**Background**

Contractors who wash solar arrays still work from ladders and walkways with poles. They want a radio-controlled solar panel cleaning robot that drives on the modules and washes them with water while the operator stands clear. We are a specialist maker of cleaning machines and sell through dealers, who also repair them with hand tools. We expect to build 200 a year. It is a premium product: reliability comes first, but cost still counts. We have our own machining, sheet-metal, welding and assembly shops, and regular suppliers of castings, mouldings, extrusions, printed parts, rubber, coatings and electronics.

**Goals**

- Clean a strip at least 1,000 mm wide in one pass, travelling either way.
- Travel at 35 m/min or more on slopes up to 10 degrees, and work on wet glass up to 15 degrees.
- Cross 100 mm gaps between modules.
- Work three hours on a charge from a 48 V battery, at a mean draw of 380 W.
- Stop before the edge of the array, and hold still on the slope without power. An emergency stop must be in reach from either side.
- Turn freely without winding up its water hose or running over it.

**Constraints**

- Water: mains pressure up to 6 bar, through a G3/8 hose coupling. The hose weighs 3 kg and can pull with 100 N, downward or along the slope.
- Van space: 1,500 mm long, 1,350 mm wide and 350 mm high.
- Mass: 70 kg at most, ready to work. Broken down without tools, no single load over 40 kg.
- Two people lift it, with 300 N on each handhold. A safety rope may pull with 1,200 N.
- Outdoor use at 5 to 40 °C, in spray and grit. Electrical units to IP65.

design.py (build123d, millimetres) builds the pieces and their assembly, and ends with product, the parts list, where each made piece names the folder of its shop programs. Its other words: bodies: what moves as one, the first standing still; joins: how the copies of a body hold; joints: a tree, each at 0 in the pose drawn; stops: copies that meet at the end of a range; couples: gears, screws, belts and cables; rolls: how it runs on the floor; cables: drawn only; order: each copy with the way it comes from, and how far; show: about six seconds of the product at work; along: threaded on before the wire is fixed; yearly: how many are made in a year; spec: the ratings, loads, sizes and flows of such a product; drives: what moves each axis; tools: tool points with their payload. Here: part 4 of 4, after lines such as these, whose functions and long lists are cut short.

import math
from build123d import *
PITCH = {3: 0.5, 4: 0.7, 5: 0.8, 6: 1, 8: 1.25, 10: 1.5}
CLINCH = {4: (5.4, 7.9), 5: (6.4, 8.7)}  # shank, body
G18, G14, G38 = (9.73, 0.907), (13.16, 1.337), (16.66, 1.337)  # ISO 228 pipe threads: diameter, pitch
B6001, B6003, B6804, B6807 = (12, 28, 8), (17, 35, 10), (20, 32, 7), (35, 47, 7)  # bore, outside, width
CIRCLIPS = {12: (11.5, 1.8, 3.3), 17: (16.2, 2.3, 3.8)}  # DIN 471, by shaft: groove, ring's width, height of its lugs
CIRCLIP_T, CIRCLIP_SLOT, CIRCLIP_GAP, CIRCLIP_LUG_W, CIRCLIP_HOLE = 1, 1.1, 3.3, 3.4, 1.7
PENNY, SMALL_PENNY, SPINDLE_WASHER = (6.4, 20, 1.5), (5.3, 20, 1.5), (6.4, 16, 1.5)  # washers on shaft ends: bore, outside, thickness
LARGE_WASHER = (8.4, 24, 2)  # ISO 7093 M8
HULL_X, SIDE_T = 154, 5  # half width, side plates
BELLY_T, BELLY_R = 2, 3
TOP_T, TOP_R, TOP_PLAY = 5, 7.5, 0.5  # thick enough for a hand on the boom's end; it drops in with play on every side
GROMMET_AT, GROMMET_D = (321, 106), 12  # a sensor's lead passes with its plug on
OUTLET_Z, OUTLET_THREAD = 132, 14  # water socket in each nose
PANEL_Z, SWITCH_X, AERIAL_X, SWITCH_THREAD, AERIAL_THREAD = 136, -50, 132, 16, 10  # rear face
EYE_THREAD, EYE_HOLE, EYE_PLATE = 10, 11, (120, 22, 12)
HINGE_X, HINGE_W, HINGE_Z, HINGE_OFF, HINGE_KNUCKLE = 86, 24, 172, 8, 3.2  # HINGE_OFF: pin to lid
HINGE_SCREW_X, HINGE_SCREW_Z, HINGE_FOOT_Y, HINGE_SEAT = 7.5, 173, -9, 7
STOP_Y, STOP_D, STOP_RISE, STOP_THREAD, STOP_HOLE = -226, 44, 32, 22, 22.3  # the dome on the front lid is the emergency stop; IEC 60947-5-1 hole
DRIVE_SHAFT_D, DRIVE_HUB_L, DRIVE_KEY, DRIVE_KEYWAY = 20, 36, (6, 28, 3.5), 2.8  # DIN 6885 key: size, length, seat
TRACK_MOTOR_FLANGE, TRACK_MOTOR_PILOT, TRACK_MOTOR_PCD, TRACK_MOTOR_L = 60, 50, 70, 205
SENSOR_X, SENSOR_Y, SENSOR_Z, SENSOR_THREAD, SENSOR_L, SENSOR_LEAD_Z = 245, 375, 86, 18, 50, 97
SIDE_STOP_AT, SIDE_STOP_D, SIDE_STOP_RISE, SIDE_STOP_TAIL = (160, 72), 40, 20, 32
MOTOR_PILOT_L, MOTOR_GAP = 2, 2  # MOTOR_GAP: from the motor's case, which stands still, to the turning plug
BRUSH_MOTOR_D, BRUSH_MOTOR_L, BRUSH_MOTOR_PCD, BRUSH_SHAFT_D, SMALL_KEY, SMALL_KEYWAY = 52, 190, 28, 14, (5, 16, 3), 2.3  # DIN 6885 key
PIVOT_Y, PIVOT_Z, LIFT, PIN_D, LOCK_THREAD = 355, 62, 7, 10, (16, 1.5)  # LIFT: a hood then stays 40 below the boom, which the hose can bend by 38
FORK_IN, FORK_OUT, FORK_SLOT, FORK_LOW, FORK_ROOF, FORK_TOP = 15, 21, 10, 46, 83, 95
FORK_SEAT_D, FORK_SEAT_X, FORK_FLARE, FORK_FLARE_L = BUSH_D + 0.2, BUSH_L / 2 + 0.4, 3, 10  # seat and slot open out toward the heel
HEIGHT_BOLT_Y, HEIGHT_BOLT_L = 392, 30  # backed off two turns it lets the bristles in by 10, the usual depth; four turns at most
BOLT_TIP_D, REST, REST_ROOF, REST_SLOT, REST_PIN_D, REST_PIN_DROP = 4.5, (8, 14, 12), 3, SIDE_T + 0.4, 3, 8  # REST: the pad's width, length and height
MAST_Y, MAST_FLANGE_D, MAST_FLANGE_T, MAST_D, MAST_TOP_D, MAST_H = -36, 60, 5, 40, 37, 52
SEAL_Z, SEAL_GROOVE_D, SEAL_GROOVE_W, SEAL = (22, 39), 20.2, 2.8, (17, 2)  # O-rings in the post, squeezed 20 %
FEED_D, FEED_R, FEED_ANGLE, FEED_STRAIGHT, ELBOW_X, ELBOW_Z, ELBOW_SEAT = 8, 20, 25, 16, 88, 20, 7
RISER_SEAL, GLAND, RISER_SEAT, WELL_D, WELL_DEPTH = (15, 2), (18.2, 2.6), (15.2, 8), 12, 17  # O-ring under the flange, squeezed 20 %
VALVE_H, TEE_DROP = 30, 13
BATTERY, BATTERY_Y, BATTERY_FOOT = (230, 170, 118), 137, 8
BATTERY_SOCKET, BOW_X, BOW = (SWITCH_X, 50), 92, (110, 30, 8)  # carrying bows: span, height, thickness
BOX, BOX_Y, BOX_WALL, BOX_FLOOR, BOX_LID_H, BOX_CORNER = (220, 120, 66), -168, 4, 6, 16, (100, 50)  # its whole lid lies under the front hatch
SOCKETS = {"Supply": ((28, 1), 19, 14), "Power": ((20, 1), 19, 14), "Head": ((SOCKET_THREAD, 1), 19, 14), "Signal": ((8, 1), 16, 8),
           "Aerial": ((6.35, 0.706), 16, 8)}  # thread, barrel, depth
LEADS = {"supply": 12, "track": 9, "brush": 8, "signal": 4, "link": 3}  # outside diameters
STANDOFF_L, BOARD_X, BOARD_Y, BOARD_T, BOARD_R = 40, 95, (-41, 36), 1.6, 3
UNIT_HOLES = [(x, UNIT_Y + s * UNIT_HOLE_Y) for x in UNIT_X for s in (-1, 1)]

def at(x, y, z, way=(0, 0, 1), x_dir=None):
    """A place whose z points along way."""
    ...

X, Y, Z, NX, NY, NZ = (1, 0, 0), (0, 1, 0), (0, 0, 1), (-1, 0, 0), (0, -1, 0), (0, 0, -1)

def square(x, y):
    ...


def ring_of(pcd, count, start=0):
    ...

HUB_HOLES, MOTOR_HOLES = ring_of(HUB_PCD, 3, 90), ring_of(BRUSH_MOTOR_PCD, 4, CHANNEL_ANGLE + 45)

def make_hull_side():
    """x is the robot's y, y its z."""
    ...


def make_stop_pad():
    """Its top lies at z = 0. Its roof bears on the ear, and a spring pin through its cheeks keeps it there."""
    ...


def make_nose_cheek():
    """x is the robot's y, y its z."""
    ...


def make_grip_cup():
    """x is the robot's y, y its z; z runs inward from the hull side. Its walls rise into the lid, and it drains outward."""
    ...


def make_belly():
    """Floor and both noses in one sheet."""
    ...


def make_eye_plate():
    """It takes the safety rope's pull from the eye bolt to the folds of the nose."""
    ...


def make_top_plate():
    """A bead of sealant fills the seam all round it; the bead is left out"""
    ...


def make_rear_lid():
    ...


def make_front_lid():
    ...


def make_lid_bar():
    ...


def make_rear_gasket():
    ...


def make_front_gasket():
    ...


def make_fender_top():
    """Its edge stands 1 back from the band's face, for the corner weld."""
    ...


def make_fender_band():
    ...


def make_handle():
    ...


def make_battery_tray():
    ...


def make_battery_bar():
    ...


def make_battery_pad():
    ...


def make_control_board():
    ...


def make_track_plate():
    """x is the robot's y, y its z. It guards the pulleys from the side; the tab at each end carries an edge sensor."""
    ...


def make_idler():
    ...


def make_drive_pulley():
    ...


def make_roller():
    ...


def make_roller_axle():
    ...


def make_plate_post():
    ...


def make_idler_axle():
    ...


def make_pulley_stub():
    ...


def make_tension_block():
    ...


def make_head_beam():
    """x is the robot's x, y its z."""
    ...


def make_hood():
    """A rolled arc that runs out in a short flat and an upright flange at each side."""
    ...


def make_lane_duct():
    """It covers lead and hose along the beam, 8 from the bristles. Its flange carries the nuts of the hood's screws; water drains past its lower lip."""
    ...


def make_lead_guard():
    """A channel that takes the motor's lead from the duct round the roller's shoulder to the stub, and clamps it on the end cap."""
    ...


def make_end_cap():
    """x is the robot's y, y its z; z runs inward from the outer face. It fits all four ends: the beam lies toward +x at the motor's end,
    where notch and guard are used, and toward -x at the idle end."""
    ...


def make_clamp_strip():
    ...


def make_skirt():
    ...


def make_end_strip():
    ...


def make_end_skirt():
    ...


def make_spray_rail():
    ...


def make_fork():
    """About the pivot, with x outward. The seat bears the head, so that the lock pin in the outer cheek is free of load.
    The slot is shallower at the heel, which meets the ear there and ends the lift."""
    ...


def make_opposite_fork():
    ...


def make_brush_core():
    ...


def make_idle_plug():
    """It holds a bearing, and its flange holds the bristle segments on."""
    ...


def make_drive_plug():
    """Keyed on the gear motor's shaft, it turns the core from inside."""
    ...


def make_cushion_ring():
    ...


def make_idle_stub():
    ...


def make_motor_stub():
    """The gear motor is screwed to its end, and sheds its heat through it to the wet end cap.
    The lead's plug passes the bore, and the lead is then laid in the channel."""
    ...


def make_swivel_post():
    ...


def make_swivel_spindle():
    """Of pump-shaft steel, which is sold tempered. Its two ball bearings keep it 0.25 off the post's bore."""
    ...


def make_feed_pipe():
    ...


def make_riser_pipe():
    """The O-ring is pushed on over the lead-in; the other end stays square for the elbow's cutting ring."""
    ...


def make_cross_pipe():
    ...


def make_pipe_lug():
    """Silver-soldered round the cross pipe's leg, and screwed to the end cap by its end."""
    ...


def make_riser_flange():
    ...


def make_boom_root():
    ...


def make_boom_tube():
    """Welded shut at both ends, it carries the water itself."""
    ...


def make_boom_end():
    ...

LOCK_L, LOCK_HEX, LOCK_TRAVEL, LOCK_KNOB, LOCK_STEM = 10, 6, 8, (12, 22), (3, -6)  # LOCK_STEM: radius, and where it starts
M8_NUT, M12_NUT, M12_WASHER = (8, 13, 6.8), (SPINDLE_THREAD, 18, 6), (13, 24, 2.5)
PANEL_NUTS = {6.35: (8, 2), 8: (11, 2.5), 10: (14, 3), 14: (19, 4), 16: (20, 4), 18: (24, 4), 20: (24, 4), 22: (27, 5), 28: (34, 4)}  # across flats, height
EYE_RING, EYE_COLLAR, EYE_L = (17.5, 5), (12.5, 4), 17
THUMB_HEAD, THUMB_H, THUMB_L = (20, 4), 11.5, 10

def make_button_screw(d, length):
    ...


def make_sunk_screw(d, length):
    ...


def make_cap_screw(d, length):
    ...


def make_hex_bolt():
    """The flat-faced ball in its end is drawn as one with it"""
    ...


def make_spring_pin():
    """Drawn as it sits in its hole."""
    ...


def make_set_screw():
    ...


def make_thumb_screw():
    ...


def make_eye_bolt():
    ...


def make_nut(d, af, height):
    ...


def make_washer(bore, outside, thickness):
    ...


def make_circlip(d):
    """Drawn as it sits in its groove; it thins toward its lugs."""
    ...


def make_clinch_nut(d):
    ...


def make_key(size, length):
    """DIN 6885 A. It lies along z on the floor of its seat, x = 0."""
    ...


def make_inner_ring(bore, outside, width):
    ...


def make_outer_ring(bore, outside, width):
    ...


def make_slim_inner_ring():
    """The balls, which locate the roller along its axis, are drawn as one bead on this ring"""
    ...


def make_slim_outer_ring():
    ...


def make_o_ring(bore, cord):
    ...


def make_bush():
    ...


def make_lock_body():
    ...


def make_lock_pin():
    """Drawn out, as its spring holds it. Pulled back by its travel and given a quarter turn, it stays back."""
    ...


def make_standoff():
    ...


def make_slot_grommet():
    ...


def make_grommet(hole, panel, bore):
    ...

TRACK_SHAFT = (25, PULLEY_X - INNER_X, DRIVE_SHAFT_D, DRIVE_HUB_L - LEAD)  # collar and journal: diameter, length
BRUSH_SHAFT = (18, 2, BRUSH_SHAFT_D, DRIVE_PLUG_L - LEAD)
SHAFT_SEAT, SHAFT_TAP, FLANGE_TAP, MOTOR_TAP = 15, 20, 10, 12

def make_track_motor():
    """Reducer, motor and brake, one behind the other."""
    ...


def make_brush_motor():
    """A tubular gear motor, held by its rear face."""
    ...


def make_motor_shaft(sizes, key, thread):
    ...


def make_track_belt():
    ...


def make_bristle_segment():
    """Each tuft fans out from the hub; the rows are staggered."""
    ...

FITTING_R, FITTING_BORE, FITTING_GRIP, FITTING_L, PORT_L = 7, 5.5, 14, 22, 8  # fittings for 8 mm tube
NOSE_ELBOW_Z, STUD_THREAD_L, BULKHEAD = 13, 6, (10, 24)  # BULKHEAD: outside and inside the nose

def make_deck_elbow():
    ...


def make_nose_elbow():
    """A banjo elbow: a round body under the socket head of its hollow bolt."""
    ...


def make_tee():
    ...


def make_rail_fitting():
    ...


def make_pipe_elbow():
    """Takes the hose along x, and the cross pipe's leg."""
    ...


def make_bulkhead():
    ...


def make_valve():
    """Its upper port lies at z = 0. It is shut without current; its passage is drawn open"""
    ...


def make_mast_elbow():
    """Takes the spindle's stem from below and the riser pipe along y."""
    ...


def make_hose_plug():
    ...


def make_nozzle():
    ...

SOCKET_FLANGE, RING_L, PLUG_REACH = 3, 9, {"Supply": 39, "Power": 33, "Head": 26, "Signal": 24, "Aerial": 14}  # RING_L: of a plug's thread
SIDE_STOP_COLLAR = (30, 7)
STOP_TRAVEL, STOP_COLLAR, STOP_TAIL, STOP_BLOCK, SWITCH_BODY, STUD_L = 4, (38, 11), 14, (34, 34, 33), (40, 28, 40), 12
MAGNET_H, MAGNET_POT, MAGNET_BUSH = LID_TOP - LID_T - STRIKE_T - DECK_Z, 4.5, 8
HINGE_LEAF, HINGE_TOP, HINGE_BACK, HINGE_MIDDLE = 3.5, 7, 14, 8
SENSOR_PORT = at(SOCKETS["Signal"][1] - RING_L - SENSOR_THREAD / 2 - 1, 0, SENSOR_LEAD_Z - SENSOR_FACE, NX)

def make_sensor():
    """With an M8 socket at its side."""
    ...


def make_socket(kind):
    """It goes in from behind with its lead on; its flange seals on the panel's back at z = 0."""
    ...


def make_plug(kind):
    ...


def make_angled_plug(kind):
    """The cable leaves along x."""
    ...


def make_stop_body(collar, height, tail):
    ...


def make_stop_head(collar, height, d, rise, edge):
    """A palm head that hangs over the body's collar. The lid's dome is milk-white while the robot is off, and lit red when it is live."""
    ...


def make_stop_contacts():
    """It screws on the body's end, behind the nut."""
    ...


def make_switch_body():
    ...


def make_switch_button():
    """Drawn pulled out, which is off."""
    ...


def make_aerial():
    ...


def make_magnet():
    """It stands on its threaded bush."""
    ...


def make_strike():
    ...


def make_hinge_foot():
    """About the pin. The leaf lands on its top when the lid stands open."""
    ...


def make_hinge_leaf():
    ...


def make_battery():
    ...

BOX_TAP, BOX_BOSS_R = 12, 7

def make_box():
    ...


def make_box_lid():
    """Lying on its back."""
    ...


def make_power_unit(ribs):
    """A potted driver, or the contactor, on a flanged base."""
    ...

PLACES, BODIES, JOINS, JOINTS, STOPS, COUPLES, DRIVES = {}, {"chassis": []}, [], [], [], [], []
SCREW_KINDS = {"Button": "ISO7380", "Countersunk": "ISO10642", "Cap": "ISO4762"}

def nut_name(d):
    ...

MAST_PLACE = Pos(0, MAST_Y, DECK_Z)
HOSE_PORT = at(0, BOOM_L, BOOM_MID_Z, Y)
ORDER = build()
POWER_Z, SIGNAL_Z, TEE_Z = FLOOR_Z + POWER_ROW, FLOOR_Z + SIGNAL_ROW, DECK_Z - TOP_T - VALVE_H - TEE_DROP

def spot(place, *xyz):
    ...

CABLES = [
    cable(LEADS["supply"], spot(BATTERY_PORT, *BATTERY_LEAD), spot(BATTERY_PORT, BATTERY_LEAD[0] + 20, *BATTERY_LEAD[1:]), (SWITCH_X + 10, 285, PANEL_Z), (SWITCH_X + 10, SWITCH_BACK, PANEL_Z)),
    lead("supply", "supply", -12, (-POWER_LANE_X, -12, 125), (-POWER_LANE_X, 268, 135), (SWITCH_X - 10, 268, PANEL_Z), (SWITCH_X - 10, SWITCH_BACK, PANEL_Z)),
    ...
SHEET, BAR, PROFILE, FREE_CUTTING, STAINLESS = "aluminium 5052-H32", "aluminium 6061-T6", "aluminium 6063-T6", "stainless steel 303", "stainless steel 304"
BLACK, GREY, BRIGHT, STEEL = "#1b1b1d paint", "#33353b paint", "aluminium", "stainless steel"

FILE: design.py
MADE = {
    (SHEET, BLACK): ["Hull side", "Belly", "Nose cheek", "Top plate", "Track plate", "Head beam", "Hood", "End strip"],
    (SHEET, GREY): ["Fender top", "Fender band"],
    (SHEET, BRIGHT): ["Rear lid", "Front lid", "Battery tray", "Battery bar", "Lane duct"],
    (BAR, BLACK): ["End cap"],
    (BAR, "#1b1b1d anodised aluminium"): ["Fork", "Opposite fork"],
    (BAR, BRIGHT): ["Drive pulley", "Idler", "Roller", "Eye plate", "Lid bar", "Plate post", "Tension block", "Idle plug", "Drive plug", "Motor stub", "Idle stub",
                    "Boom root", "Boom tube", "Boom end"],
    (PROFILE, BRIGHT): ["Brush core", "Spray rail"],
    (FREE_CUTTING, STEEL): ["Roller axle", "Idler axle", "Pulley stub"],
    (STAINLESS, STEEL): ["Handle", "Clamp strip", "Swivel post", "Feed pipe", "Riser pipe", "Riser flange", "Cross pipe", "Pipe lug", "Stop pad"],
    ("stainless steel 420", STEEL): ["Swivel spindle"],
    ("rubber EPDM", "black rubber"): ["Skirt", "End skirt"],
    ("foam", "black foam"): ["Rear gasket", "Front gasket", "Battery pad", "Cushion ring"],
    ("PA12", "black plastic"): ["Grip cup", "Lead guard"],
    ("FR4", "green plastic"): ["Control board"],
}


def thread(size, start, end, male=False):
    """Along z from start to end, or between two points. size: a coarse metric diameter, or (diameter, pitch)."""
    d, pitch = size if isinstance(size, tuple) else (size, PITCH[size])
    ends = [[round(v, 3) for v in (p if isinstance(p, tuple) else (0, 0, p))] for p in (start, end)]
    return {"male": male, "d": d, "pitch": pitch, "from": ends[0], "to": ends[1]}


def tapped_at(size, places, depth):
    return [thread(size, spot(p, 0, 0, 0), spot(p, 0, 0, -depth)) for p in places]


def bought(name, material=STAINLESS, finish=STEEL, grams=None, *threads, **more):
    return {"bought": name, "material": material, "finish": finish, **({"grams": grams} if grams else {}), **({"threads": list(threads)} if threads else {}), **more}


PLANNED = {name: {"threads": [*tapped_at(8, [Pos(0, HEIGHT_BOLT_Y - PIVOT_Y, FORK_TOP - PIVOT_Z)], FORK_TOP - FORK_ROOF),
                              *tapped_at(LOCK_THREAD, [at(s * FORK_OUT, 0, 0, (s, 0, 0))], FORK_OUT - FORK_SEAT_X)]} for s, name in ((1, "Fork"), (-1, "Opposite fork"))}
TRACK_UNIT = "brushless gear motor 48 V 200 W, planetary 28:1, with Hall sensors and spring brake, IP65"
BRUSH_UNIT = "brushless gear motor 52 mm for use inside a roller, 48 V 180 W, planetary 12:1, with Hall sensors and thermal switch, IP67"
STOP_UNIT = "emergency stop button 22 mm, 44 mm milk-white palm head lit red at 12 V, twist release, IP65"
SIDE_STOP_UNIT = "low one-piece emergency stop button 22 mm, 40 mm red palm head, twist release, 2 NC 2 A, with moulded lead, IP67"
SWITCH_UNIT = "push-pull main switch with circuit breaker, 50 A 60 V DC, IP65"
HINGE_UNIT = "torque hinge 24 wide, 0.5 N m, with a stop at 90 degrees"
PIN_UNIT = "short spring-loaded lock pin with rest position, M16 x 1.5, pin 10, travel 8, stainless"
CONTACTS = {"Supply": "M28, 2 x 60 A, for cable to 13", "Power": "M20, 3 x 25 A and 7 signal contacts, for cable to 10",
            "Head": "M16, 3 x 14 A and 7 signal contacts, for cable to 9", "Signal": "M8, 6 contacts, 2 A", "Aerial": "SMA, 50 ohm"}
CONNECTOR_GRAMS = {"Supply": (45, 70), "Power": (22, 30), "Head": (16, 22), "Signal": (5, 8), "Aerial": (3, 4)}  # socket, plug
NICKEL, PLASTIC = ("brass", "nickel"), ("PA6", "black plastic")


def socket_entry(kind):
    size, barrel, _ = SOCKETS[kind]
    return bought(f"keyed circular panel socket {CONTACTS[kind]}, rear mounting, IP67", *PLASTIC, CONNECTOR_GRAMS[kind][0], thread(size, 0, barrel, True))


def plug_entry(kind, form):
    size, barrel, _ = SOCKETS[kind]
    return bought(f"keyed circular plug {CONTACTS[kind]}, {form}, IP67", *PLASTIC, CONNECTOR_GRAMS[kind][1], thread(size, barrel - RING_L, barrel))


NUT_THREADS = {d: {size[0]: size for size, _, _ in SOCKETS.values()}.get(d, (d, 1)) for d in PANEL_NUTS}
BOUGHT = {
    **{name: bought(f"{SCREW_KINDS[name.split()[0]]} {name.split()[2]}") for name in PLACES if name.split()[0] in SCREW_KINDS},
    "Cap screw M6x50": bought("hexagon socket cap screw M6 x 50, threaded to the head, stainless", STAINLESS, STEEL, 12, thread(6, 0, -50, True)),
    **{f"Bearing {number} {ring} ring": bought(f"BEARING {number}", "stainless steel 420") for number in ("6001", "6003", "6804") for ring in ("inner", "outer")},
    **{f"Bearing 6807 {ring} ring": bought("deep groove ball bearing 6807-2RS, 35 x 47 x 7, stainless", "stainless steel 420", STEEL, grams) for ring, grams in (("inner", 12), ("outer", 17))},
    **{f"Clinch nut M{d}": bought(f"CLINCH M{d}") for d in CLINCH},
    **{nut_name(d): bought(f"panel nut {d:g} x {NUT_THREADS[d][1]:g}, {af} across flats", *NICKEL, None, thread(NUT_THREADS[d], 0, height)) for d, (af, height) in PANEL_NUTS.items()},
    **{f"{kind} socket": socket_entry(kind) for kind in SOCKETS}, **{f"{kind} plug": plug_entry(kind, "straight") for kind in SOCKETS},
    "Battery plug": plug_entry("Supply", "angled"),
    "Height bolt": bought(f"hexagon head thrust screw M8 x {HEIGHT_BOLT_L}, with a hardened flat-faced ball that swivels 9 degrees, stainless", STAINLESS, STEEL, 16,
                          thread(8, 0, 1.2 - HEIGHT_BOLT_L, True)),
    "Spring pin": bought(f"slotted spring pin ISO8752, {REST_PIN_D} x {REST[0]}, stainless", "stainless spring steel 301"),
    **{f"Circlip {d}": bought(f"shaft circlip DIN 471 {d} x {CIRCLIP_T}, groove {sizes[0]} x {CIRCLIP_SLOT}, stainless", "stainless spring steel 301", flexible=True)
       for d, sizes in CIRCLIPS.items()},
    "Nut M8": bought("ISO4032 M8"), "Rail plug": bought("ISO4026 M8x8"),
    "Thin nut M12": bought("ISO4035 M12x1"), "Washer M12": bought("ISO7089 M12"),
    "Penny washer M6": bought("penny washer 6.4 x 20 x 1.5, stainless"), "Large washer M8": bought("large washer ISO7093 M8, stainless"),
    "Penny washer M5": bought("penny washer 5.3 x 20 x 1.5, stainless"), "Spindle washer": bought("washer 6.4 x 16 x 1.5, stainless"),
    "Key 6x6x28": bought("parallel key DIN6885 A 6 x 6 x 28, stainless"), "Key 5x5x16": bought("parallel key DIN6885 A 5 x 5 x 16, stainless"),
    "Thumb screw": bought("knurled thumb screw M5 x 10, with collar, head 20 x 11.5", FREE_CUTTING, STEEL, 15.7, thread(5, 0, -THUMB_L, True)),
    "Rope eye": bought("swivelling eye bolt M10, 400 kg in any direction, stainless", STAINLESS, STEEL, 100, thread(EYE_THREAD, 0, -EYE_L, True)),
    "Standoff": bought("male-female hexagon standoff M3 x 40 + 6, brass", "brass", "brass", 8.9, thread(3, 0, -6, True), thread(3, STANDOFF_L, STANDOFF_L - 6)),
    "Lock pin body": bought(PIN_UNIT, FREE_CUTTING, STEEL, 20, thread(LOCK_THREAD, 0, -LOCK_L, True)), "Lock pin": bought(PIN_UNIT, "stainless steel 420", STEEL, 30),
    "Pivot bush": bought("press-fit bush DIN179 10.3 x 18 x 20, hardened stainless", "stainless steel 420", STEEL, 26),
    "Hinge foot": bought(HINGE_UNIT, "zinc", BLACK, 18),
    "Hinge leaf": bought(HINGE_UNIT, "zinc", BLACK, 8, *tapped_at(3, [at(s * HINGE_SCREW_X, HINGE_OFF, HINGE_SCREW_Z - HINGE_Z, Y) for s in (-1, 1)], HINGE_OFF - HINGE_LEAF)),
    "Lid magnet": bought("pot magnet 16 x 4.5 with M4 threaded bush, 11.5 high, ferrite, 14 N on a thin strike", "steel", "nickel", 9, thread(4, 0, MAGNET_H - MAGNET_POT)),
    "Magnet strike": bought("strike disc 16 x 1.5 for a pot magnet", "stainless steel 430"),
    "O-ring": bought("ORING 17x2", "rubber EPDM", "black rubber"), "Riser O-ring": bought("ORING 15x2", "rubber EPDM", "black rubber"),
    "Grommet": bought("slit rubber grommet for a 12 mm hole, 5 mm panel, that grips a 4 mm lead", "rubber EPDM", "black rubber"),
    "Slot grommet": bought("slit oval rubber grommet for a 36 x 20 slot, 6 mm panel", "rubber EPDM", "black rubber"),
    "Track motor": bought(TRACK_UNIT, "aluminium", BLACK, 2700, *tapped_at(5, [Pos(*p) for p in ring_of(TRACK_MOTOR_PCD, 4, 45)], FLANGE_TAP)),
    "Track motor output": bought(TRACK_UNIT, "stainless steel 420", STEEL, 200, *tapped_at(8, [Pos(0, 0, TRACK_SHAFT[1] + TRACK_SHAFT[3])], SHAFT_TAP)),
    "Brush motor": bought(BRUSH_UNIT, "aluminium", BLACK, 1650, *tapped_at(4, [at(x, y, MOTOR_PILOT_L - BRUSH_MOTOR_L, NZ) for x, y in MOTOR_HOLES], MOTOR_TAP)),
    "Brush motor output": bought(BRUSH_UNIT, "stainless steel 420", STEEL, 70, *tapped_at(5, [Pos(0, 0, BRUSH_SHAFT[1] + BRUSH_SHAFT[3])], SHAFT_TAP)),
    "Track belt": bought("timing belt HTD 8M, 85 wide, endless, 1424 long, with a centre guide and a soft siped tread, friction 0.7 or more on wet glass", "rubber", "black rubber", 1250),
    "Bristle segment": bought("roller brush segment 140 x 96, nylon bristles 0.25 on a hub of glass-filled PP, octagonal bore 60", "PP", "black plastic", 120),
    "Hose plug": bought("hose coupling plug G3/8 male, 10 bar", *NICKEL, 42, thread(G38, 0, -PORT_L, True)),
    "Mast elbow": bought("compression reducing elbow 10 to 15 mm tube, with cutting rings, stainless, 25 bar", grams=60),
    "Deck elbow": bought("long-thread elbow connector G1/4 for 8 mm tube, with cutting ring, 25 bar", *NICKEL, 35, thread(G14, 0, -PORT_L - TOP_T, True)),
    "Water valve": bought("solenoid valve 2/2 for water, G1/4, 12 V 5 W, closed at rest, 10 bar, IP65", "brass", "black plastic", 190,
                          *tapped_at(G14, [Location(), at(0, 0, -VALVE_H, NZ)], PORT_L + 2)),
    "Tee": bought("push-in tee G1/4, 8 mm tube, 10 bar", *PLASTIC, 24, thread(G14, 0, -PORT_L, True)),
    "Bulkhead union": bought("bulkhead union G1/8 female to 8 mm tube, M14 x 1, 10 bar", "brass", BLACK, 38,
                             thread((OUTLET_THREAD, 1), 0, -BULKHEAD[1], True), thread(G18, BULKHEAD[0], BULKHEAD[0] - PORT_L)),
    "Nose elbow": bought("banjo elbow G1/8 with a socket-head bolt, for 8 mm tube, push-in, 10 bar", *PLASTIC, 20, thread(G18, 0, -STUD_THREAD_L, True)),
    "Rail fitting": bought("swivel elbow connector G1/8 for 8 mm tube, with cutting ring, 25 bar", *NICKEL, 26, thread(G18, 0, -STUD_THREAD_L, True)),
    "Pipe elbow": bought("compression union elbow for 8 mm tube or hose, with cutting rings, 25 bar", *NICKEL, 30),
    "Fan nozzle": bought("flat fan nozzle M6, 120 degrees, 0.25 l/min at 3 bar, stainless", FREE_CUTTING, STEEL, 3, thread(6, 0, -4.5, True)),
    "Battery": bought("lithium battery pack 48 V 25 Ah with two carrying bows, BMS protection for 60 A, 50 A fuse and thermistor, IP65", "ABS", "#2a2d33 plastic", 7000,
                      thread(SOCKETS["Supply"][0], (*BATTERY_SOCKET, BATTERY[2]), (*BATTERY_SOCKET, BATTERY[2] + RING_L + 1), True)),
    "Main switch": bought(SWITCH_UNIT, *PLASTIC, 70, thread((SWITCH_THREAD, 1), -BELLY_T, 8, True)),
    "Main switch button": bought(SWITCH_UNIT, *PLASTIC, 3),
    "Emergency stop": bought(STOP_UNIT, "PA6", "white plastic", 18, thread((STOP_THREAD, 1), 0, -STOP_TAIL, True)),
    "Emergency stop head": bought(STOP_UNIT, "PC", "white plastic", 16),
    "Side stop": bought(SIDE_STOP_UNIT, "PA6", "yellow plastic", 25, thread((STOP_THREAD, 1), 0, -SIDE_STOP_TAIL, True)),
    "Side stop head": bought(SIDE_STOP_UNIT, "PC", "#c0281e plastic", 12),
    "Stop contact block": bought("sealed contact block 2 NC, 5 A, with LED 12 V 1 W, for a 22 mm emergency stop button, IP65", "PA6", "grey plastic", 35,
                                 thread((STOP_THREAD, 1), 5 - STOP_TAIL, -STOP_TAIL)),
    "Aerial": bought("puck aerial 868 MHz, M10 stud, IP67", *PLASTIC, 20, thread((AERIAL_THREAD, 1), 0, -STUD_L, True)),
    "Edge sensor": bought("ultrasonic sensor M18 with M8 socket, 20 to 250 mm, 12 V, NPN, IP67", *NICKEL, 45, thread((SENSOR_THREAD, 1), 0, SENSOR_L - 12, True),
                          thread(SOCKETS["Signal"][0], *[spot(SENSOR_PORT, 0, 0, SOCKETS["Signal"][1] - u) for u in (RING_L, 0)], True)),
    "Control box": bought("die-cast enclosure 220 x 120 x 66, IP66, drilled and tapped", "aluminium A380", "grey paint", 900,
                          *tapped_at(5, [at(x, y, 0, NZ) for x, y in square(*BOX_CORNER)], BOX_TAP), *tapped_at(4, [Pos(x, y, BOX[2]) for x, y in square(*BOX_CORNER)], BOX_TAP),
                          *tapped_at(3, [Pos(x, y, BOX_FLOOR) for x, y in UNIT_HOLES], BOX_FLOOR - 1)),
    "Control box lid": bought("die-cast enclosure cover 220 x 120 x 16 with its gasket, IP66", "aluminium A380", "grey paint", 315),
    "Motor driver": bought("dual brushless motor driver 48 V, 2 x 15 A, Hall inputs, brake output, hard-wired enable, RS-485", "aluminium", "#1b1b1d anodised aluminium", 160),
    "Contactor": bought("DC contactor 60 V 60 A, coil 12 V 3 W", *PLASTIC, 150),
}


def copies(name, piece):
    return [place * piece for place in PLACES[name]]


if __name__ == "__main__":
    assembly = Compound(children=[
        *copies("Belly", make_belly()),  # Belly
        *copies("Hull side", make_hull_side()),  # Hull side
        *copies("Nose cheek", make_nose_cheek()),  # Nose cheek
        *copies("Stop pad", make_stop_pad()),  # Stop pad
        *copies("Grip cup", make_grip_cup()),  # Grip cup
        *copies("Tension block", make_tension_block()),  # Tension block
        *copies("Plate post", make_plate_post()),  # Plate post
        *copies("Roller", make_roller()),  # Roller
        *copies("Roller axle", make_roller_axle()),  # Roller axle
        *copies("Drive pulley", make_drive_pulley()),  # Drive pulley
        *copies("Pulley stub", make_pulley_stub()),  # Pulley stub
        *copies("Idler", make_idler()),  # Idler
        *copies("Idler axle", make_idler_axle()),  # Idler axle
        *copies("Track plate", make_track_plate()),  # Track plate
        *copies("Handle", make_handle()),  # Handle
        *copies("Fender top", make_fender_top()),  # Fender top
        *copies("Fender band", make_fender_band()),  # Fender band
        *copies("Eye plate", make_eye_plate()),  # Eye plate
        *copies("Control board", make_control_board()),  # Control board
        *copies("Battery tray", make_battery_tray()),  # Battery tray
        *copies("Swivel post", make_swivel_post()),  # Swivel post
        *copies("Feed pipe", make_feed_pipe()),  # Feed pipe
        *copies("Swivel spindle", make_swivel_spindle()),  # Swivel spindle
        *copies("Top plate", make_top_plate()),  # Top plate
        *copies("Rear gasket", make_rear_gasket()),  # Rear gasket
        *copies("Front gasket", make_front_gasket()),  # Front gasket
        *copies("Battery bar", make_battery_bar()),  # Battery bar
        *copies("Battery pad", make_battery_pad()),  # Battery pad
        *copies("Rear lid", make_rear_lid()),  # Rear lid
        *copies("Lid bar", make_lid_bar()),  # Lid bar
        *copies("Front lid", make_front_lid()),  # Front lid
        *copies("Boom root", make_boom_root()),  # Boom root
        *copies("Boom tube", make_boom_tube()),  # Boom tube
        *copies("Boom end", make_boom_end()),  # Boom end
        *copies("Riser pipe", make_riser_pipe()),  # Riser pipe
        *copies("Riser flange", make_riser_flange()),  # Riser flange
        *copies("Head beam", make_head_beam()),  # Head beam
        *copies("Fork", make_fork()),  # Fork
        *copies("Opposite fork", make_opposite_fork()),  # Opposite fork
        *copies("Brush core", make_brush_core()),  # Brush core
        *copies("Motor stub", make_motor_stub()),  # Motor stub
        *copies("Idle stub", make_idle_stub()),  # Idle stub
        *copies("Drive plug", make_drive_plug()),  # Drive plug
        *copies("Idle plug", make_idle_plug()),  # Idle plug
        *copies("Cushion ring", make_cushion_ring()),  # Cushion ring
        *copies("End cap", make_end_cap()),  # End cap
        *copies("Hood", make_hood()),  # Hood
        *copies("Spray rail", make_spray_rail()),  # Spray rail
        *copies("Cross pipe", make_cross_pipe()),  # Cross pipe
        *copies("Pipe lug", make_pipe_lug()),  # Pipe lug
        *copies("Lane duct", make_lane_duct()),  # Lane duct
        *copies("Lead guard", make_lead_guard()),  # Lead guard
        *copies("End skirt", make_end_skirt()),  # End skirt
        *copies("End strip", make_end_strip()),  # End strip
        *copies("Skirt", make_skirt()),  # Skirt
        *copies("Clamp strip", make_clamp_strip()),  # Clamp strip
        *copies("Pivot bush", make_bush()),  # Pivot bush
        *copies("Grommet", make_grommet(GROMMET_D, SIDE_T, LEADS["signal"])),  # Grommet
        *copies("Track motor", make_track_motor()),  # Track motor
        *copies("Track motor output", make_motor_shaft(TRACK_SHAFT, DRIVE_KEY, 8)),  # Track motor output
        *copies("Track belt", make_track_belt()),  # Track belt
        *copies("Edge sensor", make_sensor()),  # Edge sensor
        *copies("Bulkhead union", make_bulkhead()),  # Bulkhead union
        *copies("Nose elbow", make_nose_elbow()),  # Nose elbow
        *copies("Emergency stop", make_stop_body(*STOP_COLLAR, STOP_TAIL)),  # Emergency stop
        *copies("Emergency stop head", make_stop_head(*STOP_COLLAR, STOP_D, STOP_RISE, STOP_D / 2 - 1)),  # Emergency stop head
        *copies("Side stop", make_stop_body(*SIDE_STOP_COLLAR, SIDE_STOP_TAIL)),  # Side stop
        *copies("Side stop head", make_stop_head(*SIDE_STOP_COLLAR, SIDE_STOP_D, SIDE_STOP_RISE, 10)),  # Side stop head
        *copies("Stop contact block", make_stop_contacts()),  # Stop contact block
        *copies("Main switch", make_switch_body()),  # Main switch
        *copies("Main switch button", make_switch_button()),  # Main switch button
        *copies("Rope eye", make_eye_bolt()),  # Rope eye
        *copies("Aerial", make_aerial()),  # Aerial
        *copies("Control box", make_box()),  # Control box
        *copies("Supply socket", make_socket("Supply")),  # Supply socket
        *copies("Supply plug", make_plug("Supply")),  # Supply plug
        *copies("Power socket", make_socket("Power")),  # Power socket
        *copies("Power plug", make_plug("Power")),  # Power plug
        *copies("Signal socket", make_socket("Signal")),  # Signal socket
        *copies("Signal plug", make_plug("Signal")),  # Signal plug
        *copies("Aerial socket", make_socket("Aerial")),  # Aerial socket
        *copies("Aerial plug", make_plug("Aerial")),  # Aerial plug
        *copies("Battery plug", make_angled_plug("Supply")),  # Battery plug
        *copies("Head socket", make_socket("Head")),  # Head socket
        *copies("Head plug", make_plug("Head")),  # Head plug
        *copies("Motor driver", make_power_unit(7)),  # Motor driver
        *copies("Contactor", make_power_unit(1)),  # Contactor
        *copies("Standoff", make_standoff()),  # Standoff
        *copies("Control box lid", make_box_lid()),  # Control box lid
        *copies("O-ring", make_o_ring(*SEAL)),  # O-ring
        *copies("Riser O-ring", make_o_ring(*RISER_SEAL)),  # Riser O-ring
        *copies("Deck elbow", make_deck_elbow()),  # Deck elbow
        *copies("Water valve", make_valve()),  # Water valve
        *copies("Tee", make_tee()),  # Tee
        *copies("Lid magnet", make_magnet()),  # Lid magnet
        *copies("Battery", make_battery()),  # Battery
        *copies("Thumb screw", make_thumb_screw()),  # Thumb screw
        *copies("Magnet strike", make_strike()),  # Magnet strike
        *copies("Hinge foot", make_hinge_foot()),  # Hinge foot
        *copies("Hinge leaf", make_hinge_leaf()),  # Hinge leaf
        *copies("Hose plug", make_hose_plug()),  # Hose plug
        *copies("Mast elbow", make_mast_elbow()),  # Mast elbow
        *copies("Slot grommet", make_slot_grommet()),  # Slot grommet
        *copies("Spring pin", make_spring_pin()),  # Spring pin
        *copies("Height bolt", make_hex_bolt()),  # Height bolt
        *copies("Brush motor", make_brush_motor()),  # Brush motor
        *copies("Brush motor output", make_motor_shaft(BRUSH_SHAFT, SMALL_KEY, 5)),  # Brush motor output
        *copies("Bristle segment", make_bristle_segment()),  # Bristle segment
        *copies("Rail plug", make_set_screw()),  # Rail plug
        *copies("Fan nozzle", make_nozzle()),  # Fan nozzle
        *copies("Rail fitting", make_rail_fitting()),  # Rail fitting
        *copies("Pipe elbow", make_pipe_elbow()),  # Pipe elbow
        *copies("Lock pin body", make_lock_body()),  # Lock pin body
        *copies("Lock pin", make_lock_pin()),  # Lock pin
        *copies("Bearing 6001 inner ring", make_inner_ring(*B6001)),  # Bearing 6001 inner ring
        *copies("Bearing 6001 outer ring", make_outer_ring(*B6001)),  # Bearing 6001 outer ring
        *copies("Bearing 6003 inner ring", make_inner_ring(*B6003)),  # Bearing 6003 inner ring
        *copies("Bearing 6003 outer ring", make_outer_ring(*B6003)),  # Bearing 6003 outer ring

        *copies("Bearing 6804 inner ring", make_inner_ring(*B6804)),  # Bearing 6804 inner ring
        *copies("Bearing 6804 outer ring", make_outer_ring(*B6804)),  # Bearing 6804 outer ring
        *copies("Bearing 6807 inner ring", make_slim_inner_ring()),  # Bearing 6807 inner ring
        *copies("Bearing 6807 outer ring", make_slim_outer_ring()),  # Bearing 6807 outer ring
        *copies("Button screw M3x10", make_button_screw(3, 10)),  # Button screw M3x10
        *copies("Button screw M3x12", make_button_screw(3, 12)),  # Button screw M3x12
        *copies("Button screw M3x6", make_button_screw(3, 6)),  # Button screw M3x6
        *copies("Button screw M3x8", make_button_screw(3, 8)),  # Button screw M3x8
        *copies("Button screw M4x6", make_button_screw(4, 6)),  # Button screw M4x6
        *copies("Button screw M4x10", make_button_screw(4, 10)),  # Button screw M4x10
        *copies("Button screw M4x12", make_button_screw(4, 12)),  # Button screw M4x12
        *copies("Button screw M5x12", make_button_screw(5, 12)),  # Button screw M5x12
        *copies("Button screw M5x8", make_button_screw(5, 8)),  # Button screw M5x8
        *copies("Button screw M6x12", make_button_screw(6, 12)),  # Button screw M6x12
        *copies("Button screw M6x16", make_button_screw(6, 16)),  # Button screw M6x16
        *copies("Cap screw M4x20", make_cap_screw(4, 20)),  # Cap screw M4x20
        *copies("Cap screw M4x35", make_cap_screw(4, 35)),  # Cap screw M4x35
        *copies("Cap screw M6x50", make_cap_screw(6, 50)),  # Cap screw M6x50
        *copies("Cap screw M8x20", make_cap_screw(8, 20)),  # Cap screw M8x20
        *copies("Circlip 12", make_circlip(12)),  # Circlip 12
        *copies("Circlip 17", make_circlip(17)),  # Circlip 17
        *copies("Clinch nut M4", make_clinch_nut(4)),  # Clinch nut M4
        *copies("Clinch nut M5", make_clinch_nut(5)),  # Clinch nut M5
        *copies("Countersunk screw M4x10", make_sunk_screw(4, 10)),  # Countersunk screw M4x10
        *copies("Countersunk screw M4x16", make_sunk_screw(4, 16)),  # Countersunk screw M4x16
        *copies("Countersunk screw M4x30", make_sunk_screw(4, 30)),  # Countersunk screw M4x30
        *copies("Countersunk screw M5x16", make_sunk_screw(5, 16)),  # Countersunk screw M5x16
        *copies("Key 5x5x16", make_key(*SMALL_KEY[:2])),  # Key 5x5x16
        *copies("Key 6x6x28", make_key(*DRIVE_KEY[:2])),  # Key 6x6x28
        *copies("Large washer M8", make_washer(*LARGE_WASHER)),  # Large washer M8
        *copies("Nut M8", make_nut(*M8_NUT)),  # Nut M8
        *copies("Aerial nut", make_nut(6.35, *PANEL_NUTS[6.35])),  # Aerial nut
        *copies("Panel nut M8", make_nut(8, *PANEL_NUTS[8])),  # Panel nut M8
        *copies("Panel nut M10", make_nut(10, *PANEL_NUTS[10])),  # Panel nut M10
        *copies("Panel nut M14", make_nut(14, *PANEL_NUTS[14])),  # Panel nut M14
        *copies("Panel nut M16", make_nut(16, *PANEL_NUTS[16])),  # Panel nut M16
        *copies("Panel nut M18", make_nut(18, *PANEL_NUTS[18])),  # Panel nut M18
        *copies("Panel nut M20", make_nut(20, *PANEL_NUTS[20])),  # Panel nut M20
        *copies("Panel nut M22", make_nut(22, *PANEL_NUTS[22])),  # Panel nut M22
        *copies("Panel nut M28", make_nut(28, *PANEL_NUTS[28])),  # Panel nut M28
        *copies("Penny washer M5", make_washer(*SMALL_PENNY)),  # Penny washer M5
        *copies("Spindle washer", make_washer(*SPINDLE_WASHER)),  # Spindle washer
        *copies("Penny washer M6", make_washer(*PENNY)),  # Penny washer M6
        *copies("Thin nut M12", make_nut(*M12_NUT)),  # Thin nut M12
        *copies("Washer M12", make_washer(*M12_WASHER)),  # Washer M12
    ])

TURN = 360
product = {
    "name": "Solar panel cleaning robot",
    "yearly": 200,
    "pieces": {**{name: {"folder": name.lower().replace(" ", "_"), "material": material, "finish": finish, **PLANNED.get(name, {})}
                  for (material, finish), names in MADE.items() for name in names},
               **BOUGHT},
    "bodies": BODIES,
    "joins": JOINS,
    "joints": JOINTS,
    "stops": STOPS,
    "couples": COUPLES,
    "drives": DRIVES,
    "rolls": {"along": [0, -1, 0], "driven_by": "right track", "wheels": [["right track", "Drive pulley-1"], ["left track", "Drive pulley-2"]]},
    "tools": [{"on": "Hose plug-1", "at": list(spot(MAST_PLACE * HOSE_PORT, 0, 0, 0)), "payload_kg": 3}],  # the hose's weight
    # Supply rails
    #   48 V, 50 A (45 A at peak on a low pack): battery, plug, main switch with breaker, supply plug, contactor; tapped ahead of the contacts for the board (J1, 2 A fuse)
    #   48 V switched, 23 A to each at peak: contactor, links of 4 mm2, the two dual drivers. The board charges this rail through 56 ohms (K1) before it
    #     closes the contactor, and reads it (J1), so that it sees a welded contact and refuses to start
    #   12 V, 1.3 A, from the board: contactor coil (J2) and K1 through the three emergency stops (J8, J14, J15), the dome's lamp (J8), valve (J9), edge sensors (J5, J7, J11, J12)
    #   5 V and 3.3 V, 0.15 A, on the board: controller, accelerometer for the slope, radio, RS-485
    # Each lead is one sheathed cable with a keyed plug for its socket on the box: supply 2 x 6 mm2, 12 across; track motors 3 x 1 mm2 with Hall and brake cores,
    # 9 across; brush motors 3 x 1 mm2 with Hall cores, 8 across; signals 0.14 mm2, 4 across
    # Left driver: right track motor with its Hall sensors and brake (one lead), rear brush motor with its Hall sensors (lead, socket under the nose, plug)
    # Right driver: left track motor and front brush motor, likewise. Each driver has a link to the board for bus and enable (J3, J4, each with a TVS array); the aerial's lead ends at J10
    # The emergency stops on the front lid and on both sides lie in series, each on a lead of its own, in two channels: one contact opens the contactor's coil,
    # the other the drivers' enable. Either stops the drives and closes the brakes, and the board shuts the valve
    "cables": CABLES,
    "order": ORDER,
    "show": [
        {"move": {"rear head": 6, "front head": 6}, "seconds": 0.7},
        {"move": {"rear head": 0, "front head": 0, "rear brush": TURN, "front brush": -TURN}, "seconds": 0.8},
        {"move": {"right track": TURN, "left track": TURN, "rear brush": 5 * TURN, "front brush": -5 * TURN, "swivel": 50}, "seconds": 2.2, "steady": True},
        {"move": {"swivel": 30}, "seconds": 0.4},
        {"move": {"right track": 0, "left track": 0, "rear brush": 10 * TURN, "front brush": -10 * TURN, "swivel": -130}, "seconds": 2.2, "steady": True},
    ],
    "spec": {
        "grams": 54000,
        "volts": 48, "watts": 380, "run_hours": 3,  # watts: the mean draw at work; 950 with all four motors at full load
        "ip": 65,  # each electric unit is sealed on its own; the hull is only splash-proof, and drains
        "mates": [["Boom end-1", "G3/8"]],
        "flows": [{"of": "water", "bar": 6, "bore": 5, "in": list(spot(MAST_PLACE * HOSE_PORT, 0, 0, 26)), "out": [ELBOW_X, MAST_Y + FITTING_L - 2, TEE_Z]}],
        "loads": [{"on": "Hose plug-1", "newtons": 100, "way": [0, 0, -1]},  # a hand, or the hose caught over an edge
                  {"on": "Handle-1", "newtons": 300, "way": [0, 0, 1]}, {"on": "Rope eye-1", "newtons": 1200, "way": [0, 1, 0]},
                  {"in": "Boom tube-1", "bar": 6}, {"in": "Spray rail-1", "bar": 6}],
    },
}
